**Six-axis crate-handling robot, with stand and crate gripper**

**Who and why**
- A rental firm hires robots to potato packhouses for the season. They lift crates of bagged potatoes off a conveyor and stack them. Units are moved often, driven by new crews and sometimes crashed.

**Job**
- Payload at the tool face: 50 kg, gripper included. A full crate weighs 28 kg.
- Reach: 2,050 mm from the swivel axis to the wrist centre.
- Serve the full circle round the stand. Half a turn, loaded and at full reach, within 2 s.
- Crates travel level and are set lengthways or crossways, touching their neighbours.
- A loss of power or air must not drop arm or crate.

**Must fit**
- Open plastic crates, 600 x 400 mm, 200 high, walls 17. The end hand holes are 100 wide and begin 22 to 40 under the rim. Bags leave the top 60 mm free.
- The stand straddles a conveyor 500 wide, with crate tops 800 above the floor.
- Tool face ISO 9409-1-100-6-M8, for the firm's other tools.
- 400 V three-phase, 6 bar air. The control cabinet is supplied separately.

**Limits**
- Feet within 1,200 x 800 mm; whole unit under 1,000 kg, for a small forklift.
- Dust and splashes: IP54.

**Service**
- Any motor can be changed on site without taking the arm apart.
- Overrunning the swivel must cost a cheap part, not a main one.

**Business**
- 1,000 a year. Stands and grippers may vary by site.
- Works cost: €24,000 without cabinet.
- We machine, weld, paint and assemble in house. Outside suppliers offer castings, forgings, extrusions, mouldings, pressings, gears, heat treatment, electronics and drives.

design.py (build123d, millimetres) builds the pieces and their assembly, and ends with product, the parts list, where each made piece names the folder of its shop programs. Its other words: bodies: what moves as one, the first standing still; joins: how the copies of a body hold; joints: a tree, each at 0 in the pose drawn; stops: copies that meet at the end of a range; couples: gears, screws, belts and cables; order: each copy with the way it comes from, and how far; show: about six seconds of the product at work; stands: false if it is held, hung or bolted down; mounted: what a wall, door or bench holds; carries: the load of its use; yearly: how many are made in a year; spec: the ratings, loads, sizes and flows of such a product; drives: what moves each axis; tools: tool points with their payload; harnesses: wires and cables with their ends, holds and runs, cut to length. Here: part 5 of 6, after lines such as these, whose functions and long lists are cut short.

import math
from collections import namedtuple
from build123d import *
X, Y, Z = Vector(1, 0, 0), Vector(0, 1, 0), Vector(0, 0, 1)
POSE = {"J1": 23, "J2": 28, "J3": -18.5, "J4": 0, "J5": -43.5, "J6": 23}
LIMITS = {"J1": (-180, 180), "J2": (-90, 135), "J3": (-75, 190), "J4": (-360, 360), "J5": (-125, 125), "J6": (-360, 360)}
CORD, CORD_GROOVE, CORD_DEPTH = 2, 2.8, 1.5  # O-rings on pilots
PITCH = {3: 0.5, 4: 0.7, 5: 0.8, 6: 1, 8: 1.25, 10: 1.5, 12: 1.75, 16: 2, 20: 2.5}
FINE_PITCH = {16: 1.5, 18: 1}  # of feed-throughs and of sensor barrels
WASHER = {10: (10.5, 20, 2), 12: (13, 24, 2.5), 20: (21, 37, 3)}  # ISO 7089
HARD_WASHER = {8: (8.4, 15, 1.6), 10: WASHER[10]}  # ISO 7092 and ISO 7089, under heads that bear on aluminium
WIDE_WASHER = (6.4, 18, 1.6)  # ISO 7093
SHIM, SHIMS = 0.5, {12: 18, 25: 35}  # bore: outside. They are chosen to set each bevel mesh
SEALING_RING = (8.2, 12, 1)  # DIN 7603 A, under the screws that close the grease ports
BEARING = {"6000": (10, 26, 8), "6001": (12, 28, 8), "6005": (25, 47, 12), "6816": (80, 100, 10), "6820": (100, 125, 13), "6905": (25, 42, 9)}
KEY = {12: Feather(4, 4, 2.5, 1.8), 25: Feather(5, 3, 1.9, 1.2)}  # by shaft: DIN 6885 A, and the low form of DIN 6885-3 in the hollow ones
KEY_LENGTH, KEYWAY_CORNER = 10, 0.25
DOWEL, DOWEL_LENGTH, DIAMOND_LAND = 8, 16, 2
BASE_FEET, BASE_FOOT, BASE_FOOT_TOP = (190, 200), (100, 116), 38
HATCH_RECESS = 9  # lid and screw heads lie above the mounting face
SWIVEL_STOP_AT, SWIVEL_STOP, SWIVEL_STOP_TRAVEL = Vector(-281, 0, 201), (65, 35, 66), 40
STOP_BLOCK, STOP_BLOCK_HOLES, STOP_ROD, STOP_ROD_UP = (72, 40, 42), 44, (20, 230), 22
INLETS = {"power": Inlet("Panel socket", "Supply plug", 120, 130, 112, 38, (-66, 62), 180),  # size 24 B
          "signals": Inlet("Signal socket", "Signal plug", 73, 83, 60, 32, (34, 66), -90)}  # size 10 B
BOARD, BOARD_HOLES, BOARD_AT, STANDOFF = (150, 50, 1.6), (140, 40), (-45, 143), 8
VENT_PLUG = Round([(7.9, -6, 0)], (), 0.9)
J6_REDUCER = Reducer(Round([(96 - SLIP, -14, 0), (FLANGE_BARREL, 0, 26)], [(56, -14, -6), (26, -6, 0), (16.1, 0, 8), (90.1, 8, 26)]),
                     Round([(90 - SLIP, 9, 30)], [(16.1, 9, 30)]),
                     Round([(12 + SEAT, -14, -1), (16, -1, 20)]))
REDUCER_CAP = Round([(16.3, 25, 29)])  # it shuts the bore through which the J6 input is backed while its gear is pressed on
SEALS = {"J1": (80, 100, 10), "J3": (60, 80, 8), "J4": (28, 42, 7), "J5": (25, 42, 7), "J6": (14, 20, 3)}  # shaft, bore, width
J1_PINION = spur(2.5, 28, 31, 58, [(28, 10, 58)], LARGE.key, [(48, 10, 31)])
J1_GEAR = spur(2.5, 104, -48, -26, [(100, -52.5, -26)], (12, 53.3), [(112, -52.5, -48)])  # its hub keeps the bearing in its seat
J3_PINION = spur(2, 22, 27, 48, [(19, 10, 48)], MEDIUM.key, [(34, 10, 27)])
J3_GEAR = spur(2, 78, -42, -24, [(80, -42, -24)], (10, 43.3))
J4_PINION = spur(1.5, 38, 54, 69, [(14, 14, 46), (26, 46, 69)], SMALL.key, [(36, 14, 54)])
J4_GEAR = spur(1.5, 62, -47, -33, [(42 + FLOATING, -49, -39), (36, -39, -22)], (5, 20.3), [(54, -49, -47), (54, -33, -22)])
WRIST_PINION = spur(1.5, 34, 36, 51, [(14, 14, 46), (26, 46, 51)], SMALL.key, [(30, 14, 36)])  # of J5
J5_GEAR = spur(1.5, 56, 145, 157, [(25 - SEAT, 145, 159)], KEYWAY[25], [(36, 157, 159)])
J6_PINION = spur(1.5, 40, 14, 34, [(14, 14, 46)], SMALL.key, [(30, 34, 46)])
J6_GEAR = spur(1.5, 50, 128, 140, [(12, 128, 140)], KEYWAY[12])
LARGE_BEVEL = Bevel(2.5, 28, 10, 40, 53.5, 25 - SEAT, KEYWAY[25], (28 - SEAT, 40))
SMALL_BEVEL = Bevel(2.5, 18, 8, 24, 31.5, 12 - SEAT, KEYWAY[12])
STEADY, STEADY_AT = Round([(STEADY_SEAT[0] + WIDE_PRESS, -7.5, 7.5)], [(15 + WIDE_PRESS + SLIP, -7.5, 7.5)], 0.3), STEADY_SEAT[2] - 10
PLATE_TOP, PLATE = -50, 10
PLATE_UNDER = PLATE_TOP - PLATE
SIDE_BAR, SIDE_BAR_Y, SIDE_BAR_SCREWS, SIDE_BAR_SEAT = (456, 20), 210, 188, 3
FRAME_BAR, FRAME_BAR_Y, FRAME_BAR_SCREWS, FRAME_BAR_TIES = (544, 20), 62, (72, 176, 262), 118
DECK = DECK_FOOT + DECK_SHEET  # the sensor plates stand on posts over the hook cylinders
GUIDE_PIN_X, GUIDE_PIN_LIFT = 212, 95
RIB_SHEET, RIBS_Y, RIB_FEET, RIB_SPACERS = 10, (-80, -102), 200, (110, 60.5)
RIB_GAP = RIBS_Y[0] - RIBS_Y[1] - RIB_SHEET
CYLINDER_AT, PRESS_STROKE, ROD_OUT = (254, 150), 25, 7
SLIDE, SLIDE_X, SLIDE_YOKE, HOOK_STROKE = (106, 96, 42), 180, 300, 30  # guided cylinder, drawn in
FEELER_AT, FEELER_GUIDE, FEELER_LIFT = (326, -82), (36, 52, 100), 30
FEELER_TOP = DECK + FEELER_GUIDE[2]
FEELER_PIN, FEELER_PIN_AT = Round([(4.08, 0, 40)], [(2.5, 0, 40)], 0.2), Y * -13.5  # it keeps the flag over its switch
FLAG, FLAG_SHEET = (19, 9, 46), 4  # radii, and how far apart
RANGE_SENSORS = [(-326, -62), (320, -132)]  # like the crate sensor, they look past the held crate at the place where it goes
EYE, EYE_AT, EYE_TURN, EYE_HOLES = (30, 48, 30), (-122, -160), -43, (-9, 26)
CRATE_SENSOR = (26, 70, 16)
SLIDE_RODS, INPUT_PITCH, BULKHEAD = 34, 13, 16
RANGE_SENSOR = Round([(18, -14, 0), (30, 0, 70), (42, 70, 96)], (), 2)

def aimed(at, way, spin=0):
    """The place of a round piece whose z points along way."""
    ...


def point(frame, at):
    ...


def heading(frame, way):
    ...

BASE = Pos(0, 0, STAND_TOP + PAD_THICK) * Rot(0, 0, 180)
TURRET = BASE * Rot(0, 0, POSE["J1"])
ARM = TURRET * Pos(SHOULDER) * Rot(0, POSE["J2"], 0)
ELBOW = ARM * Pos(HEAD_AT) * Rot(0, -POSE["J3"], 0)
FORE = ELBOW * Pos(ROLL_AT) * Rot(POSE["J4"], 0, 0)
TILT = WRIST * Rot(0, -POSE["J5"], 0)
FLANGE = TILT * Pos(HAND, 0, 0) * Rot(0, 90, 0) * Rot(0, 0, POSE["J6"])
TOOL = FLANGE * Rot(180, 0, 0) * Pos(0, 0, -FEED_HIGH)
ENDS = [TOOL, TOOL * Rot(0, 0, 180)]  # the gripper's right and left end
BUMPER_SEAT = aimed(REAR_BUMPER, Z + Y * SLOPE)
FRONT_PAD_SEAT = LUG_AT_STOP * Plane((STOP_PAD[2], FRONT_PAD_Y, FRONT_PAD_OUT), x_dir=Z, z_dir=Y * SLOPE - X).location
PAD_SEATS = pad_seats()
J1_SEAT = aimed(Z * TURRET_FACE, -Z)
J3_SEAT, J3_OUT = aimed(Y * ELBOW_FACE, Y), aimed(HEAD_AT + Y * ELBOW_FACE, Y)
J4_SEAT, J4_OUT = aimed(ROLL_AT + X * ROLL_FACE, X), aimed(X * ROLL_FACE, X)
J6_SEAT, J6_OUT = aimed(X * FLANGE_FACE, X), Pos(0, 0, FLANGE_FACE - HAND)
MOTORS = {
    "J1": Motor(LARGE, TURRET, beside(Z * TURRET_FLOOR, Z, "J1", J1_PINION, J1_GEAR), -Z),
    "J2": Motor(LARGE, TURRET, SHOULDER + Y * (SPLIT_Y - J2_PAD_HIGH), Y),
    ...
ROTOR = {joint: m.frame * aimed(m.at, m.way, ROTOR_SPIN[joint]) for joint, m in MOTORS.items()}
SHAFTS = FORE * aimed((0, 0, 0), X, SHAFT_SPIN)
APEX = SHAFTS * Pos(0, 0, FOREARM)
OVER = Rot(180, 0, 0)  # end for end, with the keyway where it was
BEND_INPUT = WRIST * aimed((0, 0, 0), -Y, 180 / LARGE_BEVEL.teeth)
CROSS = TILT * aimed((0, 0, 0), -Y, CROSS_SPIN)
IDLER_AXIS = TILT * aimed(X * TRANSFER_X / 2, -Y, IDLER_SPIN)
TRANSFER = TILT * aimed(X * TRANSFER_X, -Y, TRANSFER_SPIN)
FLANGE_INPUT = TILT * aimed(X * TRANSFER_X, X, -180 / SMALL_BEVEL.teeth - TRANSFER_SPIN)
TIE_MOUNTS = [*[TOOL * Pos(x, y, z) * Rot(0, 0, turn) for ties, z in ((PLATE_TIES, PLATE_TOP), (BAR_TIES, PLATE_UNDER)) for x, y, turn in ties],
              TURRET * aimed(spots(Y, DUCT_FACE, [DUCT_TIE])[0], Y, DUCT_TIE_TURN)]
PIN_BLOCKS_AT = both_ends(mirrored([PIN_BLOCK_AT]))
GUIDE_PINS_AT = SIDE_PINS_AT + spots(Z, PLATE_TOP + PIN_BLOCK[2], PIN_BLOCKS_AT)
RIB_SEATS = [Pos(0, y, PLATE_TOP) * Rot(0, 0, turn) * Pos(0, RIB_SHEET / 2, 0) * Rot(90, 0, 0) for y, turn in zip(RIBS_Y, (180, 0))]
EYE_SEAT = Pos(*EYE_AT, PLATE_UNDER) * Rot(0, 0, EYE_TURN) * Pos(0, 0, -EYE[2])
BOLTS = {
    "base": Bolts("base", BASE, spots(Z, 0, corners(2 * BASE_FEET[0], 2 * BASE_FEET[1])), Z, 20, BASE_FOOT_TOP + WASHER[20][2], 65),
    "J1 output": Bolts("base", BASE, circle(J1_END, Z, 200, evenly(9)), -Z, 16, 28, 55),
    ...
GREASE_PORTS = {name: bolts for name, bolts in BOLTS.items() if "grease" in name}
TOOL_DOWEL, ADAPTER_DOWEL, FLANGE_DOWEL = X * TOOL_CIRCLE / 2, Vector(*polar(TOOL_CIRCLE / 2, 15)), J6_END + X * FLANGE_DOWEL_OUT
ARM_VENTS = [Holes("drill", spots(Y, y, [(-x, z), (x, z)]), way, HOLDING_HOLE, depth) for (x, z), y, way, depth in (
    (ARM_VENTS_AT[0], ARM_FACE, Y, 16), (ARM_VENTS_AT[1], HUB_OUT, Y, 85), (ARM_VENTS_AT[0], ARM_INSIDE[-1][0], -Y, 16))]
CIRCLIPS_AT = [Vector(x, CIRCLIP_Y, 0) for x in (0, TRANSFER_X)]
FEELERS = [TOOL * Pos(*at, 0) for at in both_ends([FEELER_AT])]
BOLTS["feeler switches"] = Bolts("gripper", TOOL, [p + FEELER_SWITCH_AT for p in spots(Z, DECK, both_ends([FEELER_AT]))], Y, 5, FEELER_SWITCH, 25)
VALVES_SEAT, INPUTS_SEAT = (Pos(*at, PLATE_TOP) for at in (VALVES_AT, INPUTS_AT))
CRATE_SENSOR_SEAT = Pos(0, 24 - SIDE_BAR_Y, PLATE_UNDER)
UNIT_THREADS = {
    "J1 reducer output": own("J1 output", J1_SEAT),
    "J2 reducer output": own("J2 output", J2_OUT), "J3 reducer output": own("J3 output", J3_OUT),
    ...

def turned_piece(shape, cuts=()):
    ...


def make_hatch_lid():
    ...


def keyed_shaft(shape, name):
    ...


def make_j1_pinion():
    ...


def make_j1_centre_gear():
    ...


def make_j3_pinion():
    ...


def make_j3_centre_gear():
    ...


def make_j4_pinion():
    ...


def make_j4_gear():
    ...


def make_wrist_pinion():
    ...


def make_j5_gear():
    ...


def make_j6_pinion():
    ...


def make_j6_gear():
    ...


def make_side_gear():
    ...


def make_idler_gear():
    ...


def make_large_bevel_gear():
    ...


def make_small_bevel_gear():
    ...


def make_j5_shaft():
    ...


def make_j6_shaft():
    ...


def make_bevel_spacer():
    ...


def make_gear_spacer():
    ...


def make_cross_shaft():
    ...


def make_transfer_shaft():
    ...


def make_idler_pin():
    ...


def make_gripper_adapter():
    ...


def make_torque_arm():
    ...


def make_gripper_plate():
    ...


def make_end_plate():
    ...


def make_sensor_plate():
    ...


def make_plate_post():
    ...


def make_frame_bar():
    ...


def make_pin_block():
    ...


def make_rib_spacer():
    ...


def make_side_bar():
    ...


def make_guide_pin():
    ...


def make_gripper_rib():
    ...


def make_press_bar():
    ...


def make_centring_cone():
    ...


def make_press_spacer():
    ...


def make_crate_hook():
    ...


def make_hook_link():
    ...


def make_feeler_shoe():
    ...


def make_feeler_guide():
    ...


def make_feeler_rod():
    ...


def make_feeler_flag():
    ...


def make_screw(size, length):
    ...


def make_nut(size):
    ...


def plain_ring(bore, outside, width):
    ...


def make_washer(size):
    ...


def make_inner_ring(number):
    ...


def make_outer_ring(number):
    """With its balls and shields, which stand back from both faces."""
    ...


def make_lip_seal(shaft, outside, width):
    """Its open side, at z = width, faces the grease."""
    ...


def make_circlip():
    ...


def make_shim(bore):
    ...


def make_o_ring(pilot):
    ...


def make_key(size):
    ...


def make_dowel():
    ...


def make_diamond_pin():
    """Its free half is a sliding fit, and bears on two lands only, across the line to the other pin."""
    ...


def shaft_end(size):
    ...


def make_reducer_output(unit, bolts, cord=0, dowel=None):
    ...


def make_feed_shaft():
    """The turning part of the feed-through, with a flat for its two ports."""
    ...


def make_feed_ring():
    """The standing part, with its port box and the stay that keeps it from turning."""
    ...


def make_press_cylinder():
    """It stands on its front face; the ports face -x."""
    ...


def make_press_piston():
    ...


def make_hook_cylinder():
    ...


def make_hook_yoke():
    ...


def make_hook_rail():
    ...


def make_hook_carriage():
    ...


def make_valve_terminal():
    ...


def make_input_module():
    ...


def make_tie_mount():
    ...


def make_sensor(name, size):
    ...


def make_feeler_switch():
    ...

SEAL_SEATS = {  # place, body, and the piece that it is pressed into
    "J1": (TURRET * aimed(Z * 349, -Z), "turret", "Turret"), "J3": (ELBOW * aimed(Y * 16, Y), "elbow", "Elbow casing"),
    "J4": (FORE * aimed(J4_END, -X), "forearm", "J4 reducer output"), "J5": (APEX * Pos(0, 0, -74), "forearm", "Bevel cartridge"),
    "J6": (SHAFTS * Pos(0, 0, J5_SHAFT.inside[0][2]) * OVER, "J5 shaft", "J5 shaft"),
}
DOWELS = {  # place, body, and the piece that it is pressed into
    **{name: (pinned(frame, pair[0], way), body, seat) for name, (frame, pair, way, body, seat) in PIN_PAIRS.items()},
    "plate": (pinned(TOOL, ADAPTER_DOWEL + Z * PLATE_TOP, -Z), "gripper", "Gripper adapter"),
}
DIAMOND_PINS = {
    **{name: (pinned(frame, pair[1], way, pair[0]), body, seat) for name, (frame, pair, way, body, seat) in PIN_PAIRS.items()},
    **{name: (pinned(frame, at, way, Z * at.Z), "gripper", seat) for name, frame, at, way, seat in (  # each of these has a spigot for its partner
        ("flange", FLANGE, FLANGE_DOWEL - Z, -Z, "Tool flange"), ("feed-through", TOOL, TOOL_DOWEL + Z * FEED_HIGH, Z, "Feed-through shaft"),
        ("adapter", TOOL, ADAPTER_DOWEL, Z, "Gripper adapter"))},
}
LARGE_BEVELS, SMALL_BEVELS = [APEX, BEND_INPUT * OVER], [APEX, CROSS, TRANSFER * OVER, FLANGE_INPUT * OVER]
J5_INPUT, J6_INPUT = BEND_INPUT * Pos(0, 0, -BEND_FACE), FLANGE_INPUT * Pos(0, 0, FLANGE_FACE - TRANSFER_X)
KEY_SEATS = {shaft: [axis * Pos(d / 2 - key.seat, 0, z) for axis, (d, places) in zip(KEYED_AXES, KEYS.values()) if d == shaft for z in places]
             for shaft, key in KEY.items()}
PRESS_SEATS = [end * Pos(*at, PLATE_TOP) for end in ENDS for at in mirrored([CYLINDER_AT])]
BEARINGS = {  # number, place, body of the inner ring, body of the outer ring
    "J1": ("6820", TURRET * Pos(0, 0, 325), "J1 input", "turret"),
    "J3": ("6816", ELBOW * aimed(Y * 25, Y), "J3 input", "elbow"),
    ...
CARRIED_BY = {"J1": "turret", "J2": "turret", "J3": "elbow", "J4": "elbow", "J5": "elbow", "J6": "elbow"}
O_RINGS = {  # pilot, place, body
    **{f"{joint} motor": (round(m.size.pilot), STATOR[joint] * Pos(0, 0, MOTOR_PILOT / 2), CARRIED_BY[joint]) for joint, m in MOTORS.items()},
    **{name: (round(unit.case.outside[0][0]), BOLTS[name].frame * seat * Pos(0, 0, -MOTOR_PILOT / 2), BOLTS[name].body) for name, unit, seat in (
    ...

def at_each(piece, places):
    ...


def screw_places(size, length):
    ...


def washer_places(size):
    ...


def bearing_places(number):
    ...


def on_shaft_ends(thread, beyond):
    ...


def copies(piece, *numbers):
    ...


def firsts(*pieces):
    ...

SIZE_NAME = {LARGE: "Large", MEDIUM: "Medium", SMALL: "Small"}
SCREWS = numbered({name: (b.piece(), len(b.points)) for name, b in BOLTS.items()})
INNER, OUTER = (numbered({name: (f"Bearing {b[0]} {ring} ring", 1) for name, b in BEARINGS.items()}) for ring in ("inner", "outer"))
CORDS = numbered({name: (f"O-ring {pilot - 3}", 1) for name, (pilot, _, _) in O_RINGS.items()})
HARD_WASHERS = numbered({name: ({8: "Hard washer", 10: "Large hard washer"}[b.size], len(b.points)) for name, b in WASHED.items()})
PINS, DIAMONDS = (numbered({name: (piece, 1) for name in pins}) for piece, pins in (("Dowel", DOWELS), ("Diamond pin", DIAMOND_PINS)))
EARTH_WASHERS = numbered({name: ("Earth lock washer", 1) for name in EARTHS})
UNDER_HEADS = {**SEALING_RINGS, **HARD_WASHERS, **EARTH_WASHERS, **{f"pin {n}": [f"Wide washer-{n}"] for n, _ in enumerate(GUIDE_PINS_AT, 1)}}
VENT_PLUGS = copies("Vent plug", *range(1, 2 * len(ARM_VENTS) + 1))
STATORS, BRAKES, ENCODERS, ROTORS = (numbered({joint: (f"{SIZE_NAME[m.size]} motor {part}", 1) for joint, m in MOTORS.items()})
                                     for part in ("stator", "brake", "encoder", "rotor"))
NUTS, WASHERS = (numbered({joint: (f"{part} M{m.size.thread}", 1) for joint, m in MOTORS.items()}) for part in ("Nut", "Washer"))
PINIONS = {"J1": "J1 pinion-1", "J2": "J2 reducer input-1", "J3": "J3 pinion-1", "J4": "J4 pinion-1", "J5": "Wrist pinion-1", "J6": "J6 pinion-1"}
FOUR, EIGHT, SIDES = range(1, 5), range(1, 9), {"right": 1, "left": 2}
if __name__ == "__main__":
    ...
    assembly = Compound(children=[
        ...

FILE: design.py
        FLANGE * J6_OUT * make_reducer_output(J6_REDUCER, UNIT_THREADS["J6 reducer output"], dowel=FLANGE_DOWEL - J6_OUT.position),  # J6 reducer output-1
        FLANGE * J6_OUT * turned_piece(REDUCER_CAP),  # Reducer cap-1
        J6_INPUT * keyed_shaft(J6_REDUCER.input, "J6 reducer input"),  # J6 reducer input-1
        ROTOR["J1"] * make_j1_pinion(),  # J1 pinion-1
        TURRET * J1_SEAT * make_j1_centre_gear(),  # J1 centre gear-1
        ROTOR["J3"] * make_j3_pinion(),  # J3 pinion-1
        ELBOW * J3_SEAT * make_j3_centre_gear(),  # J3 centre gear-1
        ROTOR["J4"] * make_j4_pinion(),  # J4 pinion-1
        ELBOW * J4_SEAT * make_j4_gear(),  # J4 gear-1
        ROTOR["J5"] * make_wrist_pinion(),  # Wrist pinion-1
        ROTOR["J6"] * make_j6_pinion(),  # J6 pinion-1
        SHAFTS * make_j5_gear(),  # J5 gear-1
        SHAFTS * make_j6_gear(),  # J6 gear-1
        SHAFTS * make_j5_shaft(),  # J5 shaft-1
        SHAFTS * make_j6_shaft(),  # J6 shaft-1
        SHAFTS * Pos(0, 0, STEADY_AT) * turned_piece(STEADY),  # Steady bush-1
        CROSS * make_cross_shaft(),  # Cross shaft-1
        TRANSFER * make_transfer_shaft(),  # Transfer shaft-1
        IDLER_AXIS * make_idler_gear(),  # Idler gear-1
        IDLER_AXIS * make_idler_pin(),  # Idler pin-1
        *at_each(make_side_gear(), [CROSS, TRANSFER]),  # Side gear
        *at_each(make_gear_spacer(), [CROSS, TRANSFER]),  # Gear spacer
        *at_each(make_large_bevel_gear(), LARGE_BEVELS),  # Large bevel gear
        *at_each(make_small_bevel_gear(), SMALL_BEVELS),  # Small bevel gear
        *at_each(make_shim(25), [place * Pos(0, 0, -LARGE_BEVEL.back - SHIM) for place in LARGE_BEVELS]),  # Large shim
        *at_each(make_shim(12), [place * Pos(0, 0, -SMALL_BEVEL.back - SHIM) for place in SMALL_BEVELS]),  # Small shim
        TRANSFER * make_bevel_spacer(),  # Bevel spacer-1
        *at_each(make_circlip(), [TILT * aimed(at, -Y) for at in CIRCLIPS_AT]),  # Circlip
        *at_each(make_key(KEY[12]), KEY_SEATS[12]),  # Key
        *at_each(make_key(KEY[25]), KEY_SEATS[25]),  # Low key
        *at_each(make_inner_ring("6000"), bearing_places("6000")),  # Bearing 6000 inner ring
        *at_each(make_outer_ring("6000"), bearing_places("6000")),  # Bearing 6000 outer ring
        *at_each(make_inner_ring("6001"), bearing_places("6001")),  # Bearing 6001 inner ring
        *at_each(make_outer_ring("6001"), bearing_places("6001")),  # Bearing 6001 outer ring
        *at_each(make_inner_ring("6005"), bearing_places("6005")),  # Bearing 6005 inner ring
        *at_each(make_outer_ring("6005"), bearing_places("6005")),  # Bearing 6005 outer ring
        *at_each(make_inner_ring("6816"), bearing_places("6816")),  # Bearing 6816 inner ring
        *at_each(make_outer_ring("6816"), bearing_places("6816")),  # Bearing 6816 outer ring
        *at_each(make_inner_ring("6820"), bearing_places("6820")),  # Bearing 6820 inner ring
        *at_each(make_outer_ring("6820"), bearing_places("6820")),  # Bearing 6820 outer ring
        *at_each(make_inner_ring("6905"), bearing_places("6905")),  # Bearing 6905 inner ring
        *at_each(make_outer_ring("6905"), bearing_places("6905")),  # Bearing 6905 outer ring
        SEAL_SEATS["J1"][0] * make_lip_seal(*SEALS["J1"]),  # J1 shaft seal-1
        SEAL_SEATS["J3"][0] * make_lip_seal(*SEALS["J3"]),  # J3 shaft seal-1
        SEAL_SEATS["J4"][0] * make_lip_seal(*SEALS["J4"]),  # J4 shaft seal-1
        SEAL_SEATS["J5"][0] * make_lip_seal(*SEALS["J5"]),  # J5 shaft seal-1
        SEAL_SEATS["J6"][0] * make_lip_seal(*SEALS["J6"]),  # J6 shaft seal-1
        *at_each(make_o_ring(290), [place for pilot, place, _ in O_RINGS.values() if pilot == 290]),  # O-ring 287
        *at_each(make_o_ring(284), [place for pilot, place, _ in O_RINGS.values() if pilot == 284]),  # O-ring 281
        *at_each(make_o_ring(200), [place for pilot, place, _ in O_RINGS.values() if pilot == 200]),  # O-ring 197
        *at_each(make_o_ring(120), [place for pilot, place, _ in O_RINGS.values() if pilot == 120]),  # O-ring 117
        *at_each(make_o_ring(114), [place for pilot, place, _ in O_RINGS.values() if pilot == 114]),  # O-ring 111
        *at_each(make_o_ring(110), [place for pilot, place, _ in O_RINGS.values() if pilot == 110]),  # O-ring 107
        *at_each(make_o_ring(96), [place for pilot, place, _ in O_RINGS.values() if pilot == 96]),  # O-ring 93
        *at_each(make_o_ring(90), [place for pilot, place, _ in O_RINGS.values() if pilot == 90]),  # O-ring 87
        *at_each(make_o_ring(80), [place for pilot, place, _ in O_RINGS.values() if pilot == 80]),  # O-ring 77
        *at_each(make_o_ring(75), [place for pilot, place, _ in O_RINGS.values() if pilot == 75]),  # O-ring 72

        *at_each(make_o_ring(56), [place for pilot, place, _ in O_RINGS.values() if pilot == 56]),  # O-ring 53
        *at_each(make_dowel(), [place for place, _, _ in DOWELS.values()]),  # Dowel
        *at_each(make_diamond_pin(), [place for place, _, _ in DIAMOND_PINS.values()]),  # Diamond pin
        *at_each(plain_ring(*HARD_WASHER[8]), washer_places(8)),  # Hard washer
        *at_each(plain_ring(*HARD_WASHER[10]), washer_places(10)),  # Large hard washer
        *at_each(make_nut(10), on_shaft_ends(10, WASHER[10][2])),  # Nut M10
        *at_each(make_washer(10), on_shaft_ends(10, 0)),  # Washer M10
        *at_each(make_nut(12), on_shaft_ends(12, WASHER[12][2])),  # Nut M12
        *at_each(make_washer(12), on_shaft_ends(12, 0)),  # Washer M12
        *at_each(make_nut(20), on_shaft_ends(20, WASHER[20][2])),  # Nut M20
        *at_each(make_washer(20), on_shaft_ends(20, 0) + [BASE * Pos(p + Z * BASE_FOOT_TOP) for p in BOLTS["base"].points]),  # Washer M20
        TILT * make_torque_arm(),  # Torque arm-1
        TOOL * make_feed_shaft(),  # Feed-through shaft-1
        TILT * make_feed_ring(),  # Feed-through ring-1
        TOOL * make_gripper_adapter(),  # Gripper adapter-1
        TOOL * make_gripper_plate(),  # Gripper plate-1
        *at_each(make_side_bar(), [end * Pos(0, -SIDE_BAR_Y, PLATE_UNDER) for end in ENDS]),  # Side bar
        *at_each(make_frame_bar(), [end * Pos(0, -FRAME_BAR_Y, PLATE_UNDER) for end in ENDS]),  # Frame bar
        *at_each(make_end_plate(), ENDS),  # End plate
        *at_each(make_plate_post(), [TOOL * Pos(p) for p in BOLTS["posts"].points]),  # Plate post
        *at_each(make_sensor_plate(), ENDS),  # Sensor plate
        *at_each(make_pin_block(), [TOOL * Pos(*at, PLATE_TOP) for at in PIN_BLOCKS_AT]),  # Pin block
        *at_each(make_guide_pin(), [TOOL * Pos(p - Z * PLATE_TOP) for p in GUIDE_PINS_AT]),  # Guide pin
        *at_each(plain_ring(*WIDE_WASHER), [TOOL * Pos(p) for p in GUIDE_PINS_AT]),  # Wide washer
        *at_each(make_gripper_rib(), [TOOL * seat for seat in RIB_SEATS]),  # Gripper rib
        *at_each(make_rib_spacer(), [TOOL * seat * Pos(*RIB_SPACERS, -RIB_GAP) for seat in RIB_SEATS]),  # Rib spacer
        *at_each(make_press_cylinder(), PRESS_SEATS),  # Press cylinder
        *at_each(make_press_piston(), PRESS_SEATS),  # Press piston
        *at_each(make_press_spacer(), [seat * Pos(0, 0, -ROD_OUT) for seat in PRESS_SEATS]),  # Press spacer
        *at_each(make_press_bar(), [end * Pos(0, 0, BOLTS["right press"].heads()[0].Z) for end in ENDS]),  # Press bar
        *at_each(make_centring_cone(), [end * Pos(p) for end in ENDS for p in BOLTS["right cones"].points]),  # Centring cone
        *at_each(make_hook_cylinder(), ENDS),  # Hook cylinder
        *at_each(make_hook_yoke(), ENDS),  # Hook yoke
        *at_each(make_hook_rail(), ENDS),  # Hook rail
        *at_each(make_hook_carriage(), ENDS),  # Hook carriage
        *at_each(make_hook_link(), ENDS),  # Hook link
        *at_each(make_crate_hook(), ENDS),  # Crate hook
        *at_each(make_feeler_guide(), [place * Pos(0, 0, DECK) for place in FEELERS]),  # Feeler guide
        *at_each(make_feeler_rod(), FEELERS),  # Feeler rod
        *at_each(make_feeler_shoe(), [end * Pos(*FEELER_AT, 0) for end in ENDS]),  # Feeler shoe
        *at_each(make_feeler_flag(), [place * Pos(0, 0, FEELER_TOP) for place in FEELERS]),  # Feeler flag
        *at_each(make_feeler_switch(), [TOOL * Pos(p) for p in BOLTS["feeler switches"].points]),  # Feeler switch
        *at_each(turned_piece(RANGE_SENSOR), [TOOL * Pos(*at, DECK) for at in RANGE_SENSORS]),  # Range sensor
        TOOL * VALVES_SEAT * make_valve_terminal(),  # Valve terminal-1
        TOOL * INPUTS_SEAT * make_input_module(),  # Input module-1
        TOOL * EYE_SEAT * make_sensor("Photo eye", EYE),  # Photo eye-1
        TOOL * CRATE_SENSOR_SEAT * make_sensor("Crate sensor", CRATE_SENSOR),  # Crate sensor-1
        *at_each(make_tie_mount(), TIE_MOUNTS),  # Tie mount
        *at_each(plain_ring(*SEALING_RING), [b.frame * aimed(p, b.way) for b in GREASE_PORTS.values() for p in b.points]),  # Sealing ring
        *at_each(turned_piece(VENT_PLUG), [ARM * aimed(p, vent.way) for vent in ARM_VENTS for p in vent.points]),  # Vent plug
        BASE * Pos(0, 0, HATCH_RECESS) * make_hatch_lid(),  # Hatch lid-1
        *at_each(turned_piece(FEELER_PIN), [place * Pos(FEELER_PIN_AT + Z * (FEELER_TOP + FLAG_SHEET)) * OVER for place in FEELERS]),  # Feeler pin
        *at_each(make_screw(3, 6), screw_places(3, 6)),  # Screw M3x6
        *at_each(make_screw(4, 8), screw_places(4, 8)),  # Screw M4x8
        *at_each(make_screw(4, 12), screw_places(4, 12)),  # Screw M4x12
        *at_each(make_screw(4, 14), screw_places(4, 14)),  # Screw M4x14
        *at_each(make_screw(5, 8), screw_places(5, 8)),  # Screw M5x8
        *at_each(make_screw(5, 12), screw_places(5, 12)),  # Screw M5x12
        *at_each(make_screw(5, 16), screw_places(5, 16)),  # Screw M5x16
        *at_each(make_screw(5, 20), screw_places(5, 20)),  # Screw M5x20
        *at_each(make_screw(5, 25), screw_places(5, 25)),  # Screw M5x25
        *at_each(make_screw(5, 30), screw_places(5, 30)),  # Screw M5x30
        *at_each(make_screw(6, 14), screw_places(6, 14)),  # Screw M6x14
        *at_each(make_screw(6, 16), screw_places(6, 16)),  # Screw M6x16
        *at_each(make_screw(6, 20), screw_places(6, 20)),  # Screw M6x20
        *at_each(make_screw(6, 25), screw_places(6, 25)),  # Screw M6x25
        *at_each(make_screw(6, 30), screw_places(6, 30)),  # Screw M6x30
        *at_each(make_screw(6, 60), screw_places(6, 60)),  # Screw M6x60
        *at_each(make_screw(8, 10), screw_places(8, 10)),  # Screw M8x10
        *at_each(make_screw(8, 16), screw_places(8, 16)),  # Screw M8x16, thread lock
        *at_each(make_screw(8, 25), screw_places(8, 25)),  # Screw M8x25
        *at_each(make_screw(8, 30), screw_places(8, 30)),  # Screw M8x30
        *at_each(make_screw(8, 35), screw_places(8, 35)),  # Screw M8x35
        *at_each(make_screw(8, 50), screw_places(8, 50)),  # Screw M8x50
        *at_each(make_screw(8, 60), screw_places(8, 60)),  # Screw M8x60
        *at_each(make_screw(8, 75), screw_places(8, 75)),  # Screw M8x75
        *at_each(make_screw(10, 40), screw_places(10, 40)),  # Screw M10x40
        *at_each(make_screw(10, 75), screw_places(10, 75)),  # Screw M10x75
        *at_each(make_screw(12, 30), screw_places(12, 30)),  # Screw M12x30
        *at_each(make_screw(12, 35), screw_places(12, 35)),  # Screw M12x35
        *at_each(make_screw(12, 40), screw_places(12, 40)),  # Screw M12x40
        *at_each(make_screw(12, 45), screw_places(12, 45)),  # Screw M12x45
        *at_each(make_screw(12, 50), screw_places(12, 50)),  # Screw M12x50
        *at_each(make_screw(16, 55), screw_places(16, 55)),  # Screw M16x55
        *at_each(make_screw(20, 65), screw_places(20, 65)),  # Screw M20x65
    ])


# ======== The product
YELLOW, DARK, GREY, RED = "#f0be1e paint", "#3a3a3c paint", "#b4b4b2 paint", "#c0281e plastic"
IRON, DUCTILE, A356, ALUMINIUM = "cast iron", "ductile iron", "aluminium A356", "aluminium 6061-T6"
MILD, C45, ALLOY, GEAR_STEEL = "mild steel S235", "steel C45", "alloy steel 42CrMo4", "case-hardening steel 16MnCr5"


def made(material, finish, *names):
    return {name: {"folder": name.lower().replace(" ", "_"), "material": material, "finish": finish} for name in names}


def bought(name, material, finish, grams):
    return {"bought": name, "material": material, "finish": finish, "grams": grams}


def fine_thread(d, length):
    return {"threads": [{"male": True, "d": d, "pitch": FINE_PITCH[d], "from": [0, 0, 0], "to": [0, 0, -length]}]}


MOTOR_UNITS = {  # grams of stator, rotor, brake and encoder
    "Large": ("AC servomotor 174 frame, 400 V, 4.5 kW, 26 Nm at stall, to 4200 rpm, with 24 V spring brake and absolute encoder", (18000, 7000, 3500, 500)),
    "Medium": ("AC servomotor 130 frame, 400 V, 2.5 kW, 12 Nm at stall, to 4000 rpm, with 24 V spring brake and absolute encoder", (7000, 2900, 1700, 400)),
    "Small": ("AC servomotor 90 frame, 400 V, 1 kW, 4 Nm at stall, to 5000 rpm, with 24 V spring brake and absolute encoder", (2900, 1100, 750, 250)),
}
REDUCER_UNITS = {  # kind, ratio, rated Nm, Nm of tilt that its main bearing allows; grams of case, output and input
    "J1": ("hollow cycloidal", 35, 1960, 8800, (20000, 32000, 3600)), "J2": ("cycloidal", 141, 3136, 7000, (16000, 27500, 800)),
    "J3": ("hollow cycloidal", 36.75, 1176, 2450, (9000, 9000, 1500)), "J4": ("hollow cycloidal", 70, 320, 1660, (3800, 4000, 300)),
    "J5": ("hollow cycloidal", 59, 245, 780, (2000, 2000, 250)), "J6": ("flat cycloidal", 41, 135, 400, (2000, 1000, 50)),
}
BEARING_GRAMS = {"6000": 19, "6001": 22, "6005": 80, "6816": 150, "6820": 310, "6905": 42}
pieces = {
    **made(MILD, GREY, "Long beam", "Short beam", "Leg", "Rail", "Foot plate", "Stand pad"),
    **made(IRON, DARK, "Base"), **made(IRON, YELLOW, "Turret"), **made(DUCTILE, YELLOW, "Upper arm", "Wrist body", "Tilting housing"),
    **made(A356, YELLOW, "Turret cover", "Duct cover", "Elbow casing", "Elbow cover", "Motor cover", "Gear housing", "Forearm", "Gear cover"),
    **made(MILD, DARK, "Connector panel", "Hatch lid"), **made(MILD, YELLOW, "Channel lid", "Hump lid", "Lower lid", "Upper lid"),
    **made(MILD, "blackened steel", "Stop block", "Swivel stop"), **made("structural steel S355", YELLOW, "Swivel dog"),
    **made(ALUMINIUM, YELLOW, "Duct plate", "Side cover"),
    **made(C45, "blackened steel", "J1 guard tube", "J3 guard tube", "Bevel cartridge"), **made(C45, "zinc steel", "Tool flange"),
    **made(GEAR_STEEL, "steel", "J1 pinion", "J1 centre gear", "J3 pinion", "J3 centre gear", "J4 pinion", "J4 gear", "Wrist pinion",
           "J5 gear", "J6 pinion", "J6 gear", "Side gear", "Idler gear", "Large bevel gear", "Small bevel gear"),
    **made(ALLOY, "steel", "J5 shaft", "J6 shaft", "Cross shaft", "Transfer shaft", "Idler pin"), **made(C45, "steel", "Bevel spacer", "Gear spacer"),
    **made(ALUMINIUM, "aluminium", "Gripper rib", "Rib spacer", "Press bar", "Press spacer", "Plate post", "Feeler rod", "Feeler shoe",
           "Holder plate", "Conduit block", "Conduit arm"),
    **made(ALUMINIUM, "black anodised aluminium", "Guide pin", "Torque arm"),
    **made(ALUMINIUM, "#8c8682 paint", "Gripper adapter", "Gripper plate", "Side bar", "Frame bar", "End plate", "Sensor plate"),
    **made(MILD, "zinc steel", "Feeler flag", "Coupler bracket"), **made("stainless steel 304", "stainless steel", "Crate hook", "Hook link"),
    **made("acetal (POM)", "black plastic", "Duct sleeve", "Feeler guide", "Pin block", "Centring cone"), **made("FR4", "green", "Junction board"),
    **{f"{size} motor {part}": bought(name, material, finish, grams) for size, (name, masses) in MOTOR_UNITS.items()
       for part, material, finish, grams in zip(("stator", "rotor", "brake", "encoder"), ("steel", "steel", "steel", "PBT-GF30"),
                                                ("black paint", "steel", "black paint", RED), masses)},
    **{f"{joint} reducer {part}": bought(f"{kind} reducer {ratio}:1, {torque} Nm, sealed, with main bearing for {tilt} Nm", "steel", finish, grams)
       for joint, (kind, ratio, torque, tilt, masses) in REDUCER_UNITS.items()
       for part, finish, grams in zip(("case", "output", "input"), ("#2a2a2a paint", "blackened steel", "steel"), masses)},
    **{f"Bearing {number} {ring} ring": bought("ball bearing {}-2RS C3, {} x {} x {}, sealed".format(number, *BEARING[number]), "bearing steel", "ground steel",
                                               round(grams * share, 1))
       for number, grams in BEARING_GRAMS.items() for ring, share in (("inner", 0.3), ("outer", 0.7))},
    **{f"{joint} shaft seal": bought("rotary shaft seal {} x {} x {}, type A, nbr".format(*size), "rubber", "black rubber", grams)
       for (joint, size), grams in zip(SEALS.items(), (45, 30, 9, 9, 1))},
    **{f"{size} shim": bought(f"shim ring {bore} x {SHIMS[bore]} x {SHIM}, steel, DIN 988", "spring steel", "steel", grams)
       for size, bore, grams in (("Small", 12, 0.6), ("Large", 25, 1.8))},
    "Circlip": {**bought("bore circlip DIN 472 28 x 1.2, groove 29.4 x 1.3", "spring steel", "blackened steel", 1.8), "flexible": True},
    "Hard washer": bought("hardened washer 8.4 x 15 x 1.6, 300 HV, ISO 7092", "steel", "blackened steel", 1.5),
    "Large hard washer": bought("hardened washer 10.5 x 20 x 2, 300 HV, ISO 7089", "steel", "blackened steel", 3.6),
    "Steady bush": bought("plain bearing bush 15 x 17 x 15, self-lubricating, for 5 m/s", "PPS-GF40", "black plastic", 1.2),
    "Wide washer": bought("wide washer 6.4 x 18 x 1.6, ISO 7093", "steel", "zinc steel", 2.8),
    "Stop rod": bought("hardened and ground shaft 20 x 230, cut to length", "steel", "ground steel", 565),
    "Buffer": bought("urethane buffer block 64 x 42 x 36 for a 20 rod, 90 Shore A", "TPE", "black plastic", 100),
    "Stop pad": bought("urethane stop pad 50 x 40 x 24, 90 Shore A, on a steel sole", "TPE", "black plastic", 80),
    **{f"O-ring {pilot - 3}": {"bought": f"ORING {pilot - 3}x{CORD}"} for pilot, _, _ in O_RINGS.values()},
    **{b.piece(): {"bought": f"ISO4762 M{b.size}x{b.length}", "finish": "blackened steel"} for b in BOLTS.values()},
    **{f"Nut M{size}": {"bought": f"ISO4035 M{size}"} for size in WASHER}, "Nut M16": {"bought": f"ISO4035 M16x{FINE_PITCH[16]}"},
    **{f"Washer M{size}": {"bought": f"ISO7089 M{size}"} for size in WASHER},
    "Earth lock washer": bought("serrated lock washer M5 for an earth lug, bites through paint", "spring steel", "zinc steel", 0.3),
    "Dowel": {"bought": f"ISO2338 {DOWEL}x{DOWEL_LENGTH}"},
    "Diamond pin": bought(f"diamond locating pin {DOWEL} x {DOWEL_LENGTH}, shank p6, head d8, hardened and ground", "steel", "ground steel", 4.8),
    "Reducer cap": bought("push-in sealing cap 16 x 4, nbr", "rubber", "black rubber", 1),
    "Feeler pin": bought("slotted spring pin 4 x 40, ISO 8752", "spring steel", "blackened steel", 2.4),
    "Sealing ring": bought("soft copper sealing washer 8 x 12 x 1, DIN 7603 A", "copper", "copper", 0.5),
    "Vent plug": bought("push-in sealing plug for a 6.6 hole, nbr", "rubber", YELLOW, 0.3),
    "Standoff": {"bought": f"STANDOFF M3x{STANDOFF}"},
    **{name: bought(f"feather key {key.wide} x {key.high} x {KEY_LENGTH} with round ends, C45", "steel", "steel", 1.1)
       for name, key in zip(("Key", "Low key"), KEY.values())},
    "Bumper": bought("urethane stop bumper 56 x 20 with steel insert", "TPE", "#38383c plastic", 70),  # cast urethane; its screw bears on the insert
    "Panel socket": bought("heavy-duty bulkhead socket, size 24 B, 400 V, modules 6 x 40 A, 12 x 16 A, 12 x 10 A and leading PE contact, with locking clip", "aluminium", DARK, 330),
    "Supply plug": bought("heavy-duty hood plug, size 24 B, 400 V, modules 6 x 40 A, 12 x 16 A, 12 x 10 A and leading PE contact, screened", "aluminium", "black paint", 480),
    "Signal socket": bought("heavy-duty bulkhead socket, size 10 B, 42 poles, 250 V 10 A, with locking clip", "aluminium", DARK, 130),
    "Signal plug": bought("heavy-duty hood plug, size 10 B, 42 poles, 250 V 10 A, screened", "aluminium", "black paint", 220),
    "Earth bar": bought("PE earth bar, 9 screw terminals for 10 mm2", "brass", "brass", 85),
    "Battery box": bought("encoder battery box with 4 C cells, 6 V, leads", "ABS", "#38383c plastic", 380),
    "Air union": {**bought("push-in bulkhead union M16 x 1.5 for 8 mm hose", "brass", "nickel", 35), **fine_thread(16, BULKHEAD)},
    "Tool socket": {**bought("M12 5-pin bulkhead feed-through M16 x 1.5, 30 V 4 A", "brass", "nickel", 35), **fine_thread(16, BULKHEAD)},
    "Bus coupler": bought("fieldbus repeater module, IP67, two M12 5-pin sockets, passes 24 V 4 A", "PA6", "#e06a3c plastic", 140),
    "Conduit holder": bought("conduit holder for corrugated conduit 26", "PA6", "black plastic", 55),
    **{f"Feed-through {part}": bought("rotary feed-through for flange ISO 9409-1-100, sealed, 2 air passages, slip ring 6 x 60 V 2 A, 450 Nm", "aluminium", finish, grams)
       for part, finish, grams in (("shaft", "#4a4a4c paint", 1900), ("ring", "#4a4a4c paint", 700))},
    "Tie mount": bought("screw-on saddle for cable ties, M4", "PA6", "black plastic", 3),
    "Press cylinder": bought("compact air cylinder 32 x 25, inside thread M8, with two switches", "aluminium", "aluminium", 294),
    "Press piston": bought("compact air cylinder 32 x 25, inside thread M8, with two switches", "stainless steel", "stainless steel", 60),
    "Hook cylinder": bought("guided air cylinder 25 x 30 with end lock and two switches", "aluminium", "#77777a paint", 900),
    "Hook yoke": bought("guided air cylinder 25 x 30 with end lock and two switches", "steel", "steel", 550),
    "Hook rail": bought("profile rail and carriage, wide miniature 15, long, 120 long, 8.9 kN, 120 Nm", "stainless steel", "ground steel", 340),
    "Hook carriage": bought("profile rail and carriage, wide miniature 15, long, 120 long, 8.9 kN, 120 Nm", "stainless steel", "steel", 215),
    "Valve terminal": bought("valve terminal, six bistable 5/2 solenoid valves, 24 V 6 W, fieldbus", "aluminium", "#c8c8c8 plastic", 1300),
    "Input module": bought("fieldbus input module, 24 inputs on 12 M8 sockets, 24 V", "PA6", "#38383c plastic", 330),
    "Photo eye": bought("photoelectric sensor 24 V", "ABS", "#c8501e plastic", 60),
    "Crate sensor": bought("diffuse photoelectric block sensor 24 V, 100 mm", "PBT-GF30", "#4a4a4c plastic", 70),
    "Range sensor": {**bought("ultrasonic range sensor 24 V, M18 x 1 nose", "PBT-GF30", "#e4e2de plastic", 140), **fine_thread(18, 14)},
    "Feeler switch": bought("inductive block sensor 24 V, 4 mm", "PBT-GF30", "black plastic", 25),
}
for name, bolts in UNIT_THREADS.items():
    pieces[name]["threads"] = [{"male": False, "d": bolts.size, "pitch": PITCH[bolts.size], "from": p, "to": p - bolts.way * bolts.tapped().depth}
                               for p in bolts.points]
for size, name in SIZE_NAME.items():
    pieces[f"{name} motor rotor"]["threads"] = [{"male": True, "d": size.thread, "pitch": PITCH[size.thread], "from": Z * size.seat, "to": Z * shaft_end(size)}]

bodies = {
    "base": firsts("Base", "J1 reducer output", "J1 guard tube"),
    "turret": firsts("Turret", "Turret cover", "Channel lid", "Duct plate", "Duct cover", "Duct sleeve", "J1 reducer case", "J2 reducer case",
                     "Hump lid", "Swivel dog", "Bumper") + ["Stop pad-3", "Tie mount-7"],
    "upper arm": firsts("Upper arm", "Lower lid", "Upper lid", "J3 guard tube", "J2 reducer output", "J3 reducer output") + VENT_PLUGS,
    "elbow": firsts("Elbow casing", "Elbow cover", "Motor cover", "Gear housing", "Holder plate", "Coupler bracket", "Bus coupler", "Tool socket", "Conduit holder",
                    "J3 reducer case", "J4 reducer case") + ["Air union-2", *copies("Stop pad", 1, 2)],
    "forearm": firsts("Forearm", "Conduit block", "Conduit arm", "Wrist body", "Side cover", "Bevel cartridge", "J4 reducer output", "J5 reducer case")
    + ["Conduit holder-2"],
    "wrist": firsts("Tilting housing", "Gear cover", "Idler pin", "J5 reducer output", "J6 reducer case", "Torque arm", "Feed-through ring")
    + ["Conduit holder-3", *copies("Circlip", 1, 2)],
    "gripper": firsts("Tool flange", "J6 reducer output", "Reducer cap", "Feed-through shaft", "Gripper adapter", "Gripper plate", "Valve terminal", "Input module",
                      "Photo eye", "Crate sensor")
    + [f"{piece}-{n}" for piece in ("Side bar", "Frame bar", "End plate", "Sensor plate", "Gripper rib", "Rib spacer", "Hook cylinder", "Hook rail", "Feeler guide",
                                    "Feeler switch", "Range sensor") for n in (1, 2)]
    + copies("Press cylinder", *FOUR) + copies("Pin block", *FOUR) + copies("Plate post", *EIGHT) + copies("Tie mount", *range(1, 7)),
    **{f"{side} hook": [f"{piece}-{n}" for piece in ("Hook yoke", "Hook link", "Hook carriage", "Crate hook")] for side, n in SIDES.items()},
    **{f"{side} press": [f"Press bar-{n}", *[f"{piece}-{k}" for piece in ("Press piston", "Press spacer", "Centring cone") for k in (2 * n - 1, 2 * n)]]
       for side, n in SIDES.items()},
    **{f"{side} feeler": [f"Feeler {part}-{n}" for part in ("rod", "flag", "pin", "shoe")] for side, n in SIDES.items()},
    **{f"pin {n}": [f"Guide pin-{n}"] for n in EIGHT},
    "swivel stop": ["Swivel stop-1"],
    **{f"{joint} rotor": [*ROTORS[joint], PINIONS[joint], *WASHERS[joint], *NUTS[joint]] for joint in MOTORS},
    "J1 input": firsts("J1 reducer input", "J1 centre gear"),
    "J3 input": firsts("J3 reducer input", "J3 centre gear"),
    "J4 input": firsts("J4 reducer input", "J4 gear"),
    "J5 input": ["J5 reducer input-1", "Large bevel gear-2", "Large shim-2", "Low key-3"],
    "J6 input": ["J6 reducer input-1", "Small bevel gear-4", "Small shim-4", "Key-7"],
    "J5 shaft": firsts("J5 shaft", "J5 gear", "Large bevel gear", "Large shim", "Steady bush") + copies("Low key", 1, 2),
    "J6 shaft": firsts("J6 shaft", "J6 gear", "Small bevel gear", "Small shim") + copies("Key", 1, 2),
    "cross shaft": ["Cross shaft-1", "Side gear-1", "Gear spacer-1", "Small bevel gear-2", "Small shim-2", *copies("Key", 3, 4)],
    "idler": ["Idler gear-1"],
    "transfer shaft": ["Transfer shaft-1", "Small bevel gear-3", "Side gear-2", "Gear spacer-2", "Small shim-3", "Bevel spacer-1", *copies("Key", 5, 6)],
}
for joint, body in CARRIED_BY.items():
    bodies[body] += STATORS[joint] + BRAKES[joint] + ENCODERS[joint]
for name, bolts in BOLTS.items():
    bodies[bolts.body] += SCREWS[name] + UNDER_HEADS.get(name, [])
for names, pins in ((PINS, DOWELS), (DIAMONDS, DIAMOND_PINS)):
    for name, (_, body, _) in pins.items():
        bodies[body] += names[name]
for joint, (_, body, _) in SEAL_SEATS.items():
    bodies[body] += [f"{joint} shaft seal-1"]
for name, (_, _, inner_body, outer_body) in BEARINGS.items():
    bodies[inner_body] += INNER[name]
    bodies[outer_body] += OUTER[name]
for name, (_, _, body) in O_RINGS.items():
    bodies[body] += CORDS[name]

# A ring that turns is pressed on. An outer ring that stands is a push fit between shoulders or circlips, or floats, or sits lightly pressed
BEARING_SHAFTS = {"J1": "J1 reducer input", "J3": "J3 reducer input", "J6 gear": "J6 shaft", "J5 gear": "J5 shaft", "cartridge back": "J5 shaft",
                  "cartridge front": "J5 shaft", "J6 shaft": "J6 shaft", "side cover": "Cross shaft", "cross shaft": "Cross shaft",
                  "transfer inner": "Transfer shaft", "transfer outer": "Transfer shaft", "idler": "Idler pin"}
BEARING_HUBS = {"J6 shaft": "Large bevel gear", "idler": "Idler gear", "J3": "Elbow casing", "cartridge front": "Bevel cartridge"}
joins = [
    *[[f"Long beam-{a}", f"Short beam-{b}", "weld"] for a in (1, 2) for b in (1, 2)],  # MAG, all round
    *[[f"Leg-{n}", other, "weld"] for n in FOUR for other in (f"Long beam-{(n + 1) // 2}", f"Foot plate-{n}", f"Rail-{1 if n in (1, 4) else 2}")],
    *[[f"Stand pad-{n}", f"Long beam-{2 if n < 3 else 1}", "weld"] for n in FOUR],
    *[[rings[name][0], f"{seat}-1", "press"] for rings, seats in ((INNER, BEARING_SHAFTS), (OUTER, BEARING_HUBS)) for name, seat in seats.items()],
    *[[f"{joint} shaft seal-1", f"{seat}-1", "press"] for joint, (_, _, seat) in SEAL_SEATS.items()],
    *[[a, b, "press"] for a, b in (
        firsts("J1 centre gear", "J1 reducer input"), firsts("J3 centre gear", "J3 reducer input"), firsts("J4 gear", "J4 reducer input"),
        firsts("J5 gear", "J5 shaft"), firsts("J6 gear", "J6 shaft"), firsts("Steady bush", "J5 shaft"),
        firsts("Large bevel gear", "J5 shaft"), ("Large bevel gear-2", "J5 reducer input-1"), firsts("Small bevel gear", "J6 shaft"),
        ("Small bevel gear-2", "Cross shaft-1"), ("Small bevel gear-3", "Transfer shaft-1"), ("Small bevel gear-4", "J6 reducer input-1"),
        firsts("Side gear", "Cross shaft"), ("Side gear-2", "Transfer shaft-1"), firsts("Idler pin", "Tilting housing"),
        firsts("J3 guard tube", "Upper arm"), firsts("J1 guard tube", "Base"), firsts("Duct sleeve", "Duct plate"),
        *[("Stop rod-1", f"{piece}-{n}") for piece in ("Stop block", "Buffer") for n in (1, 2)],
        *[(names[name][0], f"{seat}-1") for names, pins in ((PINS, DOWELS), (DIAMONDS, DIAMOND_PINS)) for name, (_, _, seat) in pins.items()],
        firsts("Reducer cap", "J6 reducer output"),
        *[(f"Standoff-{n}", "Connector panel-1") for n in FOUR], *[(f"Feeler pin-{n}", f"Feeler flag-{n}") for n in (1, 2)],
        *[(plug, "Upper arm-1") for plug in VENT_PLUGS])],
    *[[*firsts(inlet.socket, inlet.plug), "clamp"] for inlet in INLETS.values()],  # by the locking lever
    *[[f"Circlip-{n}", "Tilting housing-1", "snap"] for n in (1, 2)],
]


def hinge(name, on, moves, place, way=Z):
    joint = {"name": name, "type": "hinge", "on": on, "moves": moves, "at": place.position, "axis": heading(place, way)}
    return {**joint, "range": [limit - POSE[name] for limit in LIMITS[name]]} if name in LIMITS else joint


def slide(name, end, at, way, travel):
    return {"name": name, "type": "slide", "on": "gripper", "moves": name, "at": point(end, at), "axis": heading(end, way), "range": [0, travel]}


joints = [
    hinge("J1", "base", "turret", TURRET), hinge("J2", "turret", "upper arm", ARM, Y), hinge("J3", "upper arm", "elbow", ELBOW, -Y),
    hinge("J4", "elbow", "forearm", FORE, X), hinge("J5", "forearm", "wrist", TILT, -Y), hinge("J6", "wrist", "gripper", FLANGE),
    *[hinge(name, on, name, place) for name, on, place in (
        ("J1 input", "turret", TURRET * J1_SEAT), ("J3 input", "elbow", ELBOW * J3_SEAT), ("J4 input", "elbow", ELBOW * J4_SEAT),
        ("J5 input", "forearm", BEND_INPUT), ("J5 shaft", "forearm", APEX), ("J6 input", "wrist", FLANGE_INPUT), ("transfer shaft", "wrist", TRANSFER),
        ("idler", "wrist", IDLER_AXIS), ("cross shaft", "forearm", CROSS), ("J6 shaft", "forearm", APEX),
        *[(f"{joint} rotor", CARRIED_BY[joint], ROTOR[joint]) for joint in MOTORS])],
    *[joint for side, end in zip(SIDES, ENDS) for joint in (
        slide(f"{side} hook", end, (SLIDE_YOKE, 0, PLATE_TOP + SLIDE[2] / 2), X, HOOK_STROKE),
        slide(f"{side} press", end, (*CYLINDER_AT, PLATE_TOP), -Z, PRESS_STROKE),
        {**slide(f"{side} feeler", end, (*FEELER_AT, DECK), Z, FEELER_LIFT), "holds_by": "load"})],
    *[{**slide(f"pin {n}", TOOL, at, Z, GUIDE_PIN_LIFT), "holds_by": "load"} for n, at in enumerate(GUIDE_PINS_AT, 1)],
    {**slide("swivel stop", BASE, SWIVEL_STOP_AT + Z * STOP_ROD_UP, Y, 0), "on": "base", "range": [-SWIVEL_STOP_TRAVEL, SWIVEL_STOP_TRAVEL],
     "holds_by": "load"},  # the turret's dog
]


def reduced(joint, follower, sign=1):
    return {"follows": follower, "drive": joint, "ratio": sign * REDUCER_UNITS[joint][1], "unit": True,
            "between": firsts(f"{joint} reducer input", f"{joint} reducer output")}


def geared(follower, drive, ratio, *between):
    return {"follows": follower, "drive": drive, "ratio": ratio, "between": list(between)}

couples = [
    reduced("J1", "J1 input"), geared("J1 rotor", "J1 input", -J1_GEAR.teeth / J1_PINION.teeth, "J1 pinion-1", "J1 centre gear-1"),
    reduced("J2", "J2 rotor"),
    reduced("J3", "J3 input"), geared("J3 rotor", "J3 input", -J3_GEAR.teeth / J3_PINION.teeth, "J3 pinion-1", "J3 centre gear-1"),
    reduced("J4", "J4 input"), geared("J4 rotor", "J4 input", -J4_GEAR.teeth / J4_PINION.teeth, "J4 pinion-1", "J4 gear-1"),
    reduced("J5", "J5 input", -1), geared("J5 shaft", "J5 input", 1, *copies("Large bevel gear", 1, 2)),
    geared("J5 rotor", "J5 shaft", -J5_GEAR.teeth / WRIST_PINION.teeth, "Wrist pinion-1", "J5 gear-1"),
    reduced("J6", "J6 input", -1), geared("transfer shaft", "J6 input", -1, *copies("Small bevel gear", 3, 4)),
    geared("idler", "transfer shaft", -1, "Idler gear-1", "Side gear-2"), geared("cross shaft", "idler", -1, "Side gear-1", "Idler gear-1"),
    geared("J6 shaft", "cross shaft", -1, *copies("Small bevel gear", 1, 2)),
    geared("J6 rotor", "J6 shaft", -J6_GEAR.teeth / J6_PINION.teeth, "J6 pinion-1", "J6 gear-1"),
]
# The wrist shafts pass through J4, and the cross shaft through J5: the J5 motor also turns with J4, and the J6 motor with J4 and J5.
RATINGS = {"J1": (1960, 4900, 175), "J2": (3100, 7800, 175), "J3": (1176, 2940, 175), "J4": (300, 700, 250), "J5": (245, 612, 250), "J6": (135, 335, 355)}
drives = [
    *[{"joint": joint, "by": STATORS[joint] + ROTORS[joint], "rated": rated, "peak": peak, "speed": speed, "brake": True,
       **({"with": {"J5": "J4", "J6": "J5"}[joint]} if joint in ("J5", "J6") else {})} for joint, (rated, peak, speed) in RATINGS.items()],
    *[{"joint": f"{side} hook", "by": [f"Hook cylinder-{n}", f"Hook yoke-{n}"], "rated": 210, "peak": 245, "speed": 300} for side, n in SIDES.items()],
    *[{"joint": f"{side} press", "by": [f"Press cylinder-{2 * n - 1}", f"Press piston-{2 * n - 1}"], "rated": 820, "peak": 960, "speed": 300}
      for side, n in SIDES.items()],
]


def put(names, frame=Location(), way=Z, travel=60):
    return {"put": [names] if isinstance(names, str) else names, "from": heading(frame, way), "travel": travel}


def fix(*names):
    return [put(parts[name], BOLTS[name].frame, BOLTS[name].way, BOLTS[name].length + 25) for name in names for parts in (UNDER_HEADS, SCREWS) if name in parts]


def sideways(names, bolts, lift):
    """Screws or washers that come in from outside their ring, and then go so far along their axis."""
    return [{"put": [copy], "path": [heading(bolts.frame, bolts.way * lift), heading(bolts.frame, at - bolts.way * at.dot(bolts.way))]}
            for copy, at in zip(names, bolts.points)]


def slipped_in(key, axis):
    return {"put": [key], "path": [heading(axis, X * 3), heading(axis, Z * -40)]}


def group(name, first, *steps):
    return {"group": name, "steps": [{"put": [first] if isinstance(first, str) else first}, *steps]}


def with_washers(name):
    """Each screw takes its washer along."""
    bolts = BOLTS[name]
    pairs = [group(screw, screw, put(washer, bolts.frame, -bolts.way, bolts.length + 5)) for screw, washer in zip(SCREWS[name], HARD_WASHERS[name])]
    return [*pairs, *sideways([f"@{screw}" for screw in SCREWS[name]], bolts, bolts.length + 1)]


def stretch(*names):
    return {"put": [cord for name in names for cord in CORDS.get(name, [])], "in_place": "opened"}


def bearing(name, frame, way, travel=60):
    return put(INNER[name] + OUTER[name], frame, way, travel)


def motor(joint, *on_shaft):
    return group(f"{joint} motor", STATORS[joint] + ROTORS[joint] + BRAKES[joint] + ENCODERS[joint], stretch(f"{joint} motor"),
                 *[put(names, ROTOR[joint], Z, 80) for names in (PINIONS[joint], WASHERS[joint], NUTS[joint])])


def fit_motor(joint, travel):
    return [motor(joint), put(f"@{joint} motor", ROTOR[joint], -Z, travel), *fix(f"{joint} motor")]


def reducer(joint, *steps):
    parts = ("case", "output") if joint == "J2" else ("case", "output", "input")
    return group(f"{joint} reducer", [f"{joint} reducer {part}-1" for part in parts],
                 stretch(f"{joint} case", f"{joint} output"), *steps)


# Screws are class 12.9, and all screws and nuts get threadlocker. The faces of covers and lids, and that of the J5 output, get flange sealant.
# On hard washers the M8 are tightened to 18 kN and the M10 to 25 kN, which the aluminium under them bears.
# Lip seals keep the grease out of the forearm; the gears in the tilting housing are packed for life.
order = [
    {"put": copies("Foot plate", *FOUR)}, put(copies("Leg", *FOUR)), put(copies("Rail", 1, 2), way=X, travel=150),
    put(copies("Long beam", 1, 2)), put(copies("Short beam", 1, 2), travel=200), put(copies("Stand pad", *FOUR)),
    group("turret", "Turret-1", put("J1 shaft seal-1", BASE, -Z, 120), reducer("J1", put("J1 centre gear-1"), bearing("J1", BASE, Z)),
          put("@J1 reducer", BASE, -Z, 150), *fix("J1 case", "J1 grease"), put(PINS["dog"] + DIAMONDS["dog"], BASE, -Z), put("Swivel dog-1", BASE, -Z), *fix("dog")),
    group("stop", "Stop block-1", put("Stop rod-1", BASE, -Y), *[put(name, BASE, -Y, 220) for name in ("Buffer-1", "Swivel stop-1", "Buffer-2", "Stop block-2")]),
    group("swivel", "Base-1", put("J1 guard tube-1", BASE, -Z, 400), put("@stop", travel=90), *fix("stop blocks"), put("@turret", travel=260), *fix("J1 output"),
          put("Hatch lid-1", way=-Z), *fix("hatch")),
    put("@swivel"), *sideways(copies("Washer M20", 3, 4, 5, 6), BOLTS["base"], 155), *sideways(SCREWS["base"], BOLTS["base"], 155),
    *fix("stand earth", "base earth"), *fit_motor("J1", 450),
    put("Bumper-1", TURRET * BUMPER_SEAT), put("Stop pad-3", TURRET * FRONT_PAD_SEAT), *fix("bumper", "front pad"),
    reducer("J2"), put("@J2 reducer", TURRET, Y, 350), *fix("J2 case", "J2 grease"), *fit_motor("J2", 400),
    group("upper arm", "Upper arm-1", put("J3 guard tube-1", ARM, Y, 260), put(VENT_PLUGS[:4], ARM, Y), put(VENT_PLUGS[4:], ARM, -Y)),
    put("@upper arm", ARM, Y, 300), *fix("J2 output"), put(EARTH_WASHERS["arm earth"], ARM, Y, 170), put(SCREWS["arm earth"], ARM, Y, 170),
    group("duct plate", "Duct plate-1", put("Duct sleeve-1", TURRET, -Y)), put("@duct plate", TURRET, Y), *fix("duct plate"),
    put("Tie mount-7", TURRET, Y), *fix("duct tie"),
    group("elbow", "Elbow casing-1", put("J3 shaft seal-1", ELBOW, Y, 150), put(PINS["gear housing"] + DIAMONDS["gear housing"], ELBOW, X),
          reducer("J3", put("J3 centre gear-1", ELBOW, -Y), bearing("J3", ELBOW, -Y)), put("@J3 reducer", ELBOW, Y, 150),
          *fix("J3 case", "J3 grease"), *fit_motor("J3", 250), put(["Tool socket-1", "Air union-2", "Coupler bracket-1"], ELBOW, -Y), *fix("bracket"),
          put("Bus coupler-1", ELBOW, -Y), *fix("coupler")),
    put("@elbow", ARM, -Y, 200), *fix("J3 output"),
    group("inner shaft", "J6 shaft-1", bearing("J6 shaft", FORE, X), put("Small shim-1", FORE, X), put("Key-2", SHAFTS, X, 20), put("Small bevel gear-1", FORE, X)),
    group("cartridge", "Bevel cartridge-1", put("J5 shaft seal-1", FORE, X)),
    group("shafts", "J5 shaft-1", put("Steady bush-1", FORE, -X, 230), bearing("cartridge back", FORE, X, 140), put("@cartridge", FORE, X, 140),
          bearing("cartridge front", FORE, X), put("Large shim-1", FORE, X), put("Low key-2", SHAFTS, X, 20), put("Large bevel gear-1", FORE, X), put("@inner shaft", FORE, X, 900),
          put("J6 shaft seal-1", FORE, -X), stretch("cartridge back", "cartridge front")),
    group("forearm", "Forearm-1", reducer("J4", put("J4 gear-1", FORE, -X), put("J4 shaft seal-1", FORE, X)), put("@J4 reducer", FORE, -X),
          *with_washers("J4 output"), put("@shafts", FORE, X, 780), bearing("J5 gear", FORE, -X),
          put(firsts("Low key", "Key"), SHAFTS, X, 20), put("J5 gear-1", FORE, -X), put("J6 gear-1", FORE, -X), bearing("J6 gear", FORE, -X)),
    group("gear housing", "Gear housing-1", put("@forearm", FORE, X, 110), *fix("J4 case", "J4 grease"),
          *fit_motor("J4", 90), *fit_motor("J5", 90), *fit_motor("J6", 90),
          *[put(f"Stop pad-{n}", ELBOW * seat, Z, 40) for n, seat in enumerate(PAD_SEATS, 1)], *fix("lower pad", "upper pad")),
    put("@gear housing", ELBOW, X, 230), *fix("gear housing"),
    group("wrist body", "Wrist body-1", put(PINS["wrist"] + DIAMONDS["wrist"], FORE, -X)), put("@wrist body", FORE, X, 150),
    *with_washers("wrist"),  # between the forearm's ribs; a long ball-ended bit reaches them along its taper, leaning 7 to 11 degrees
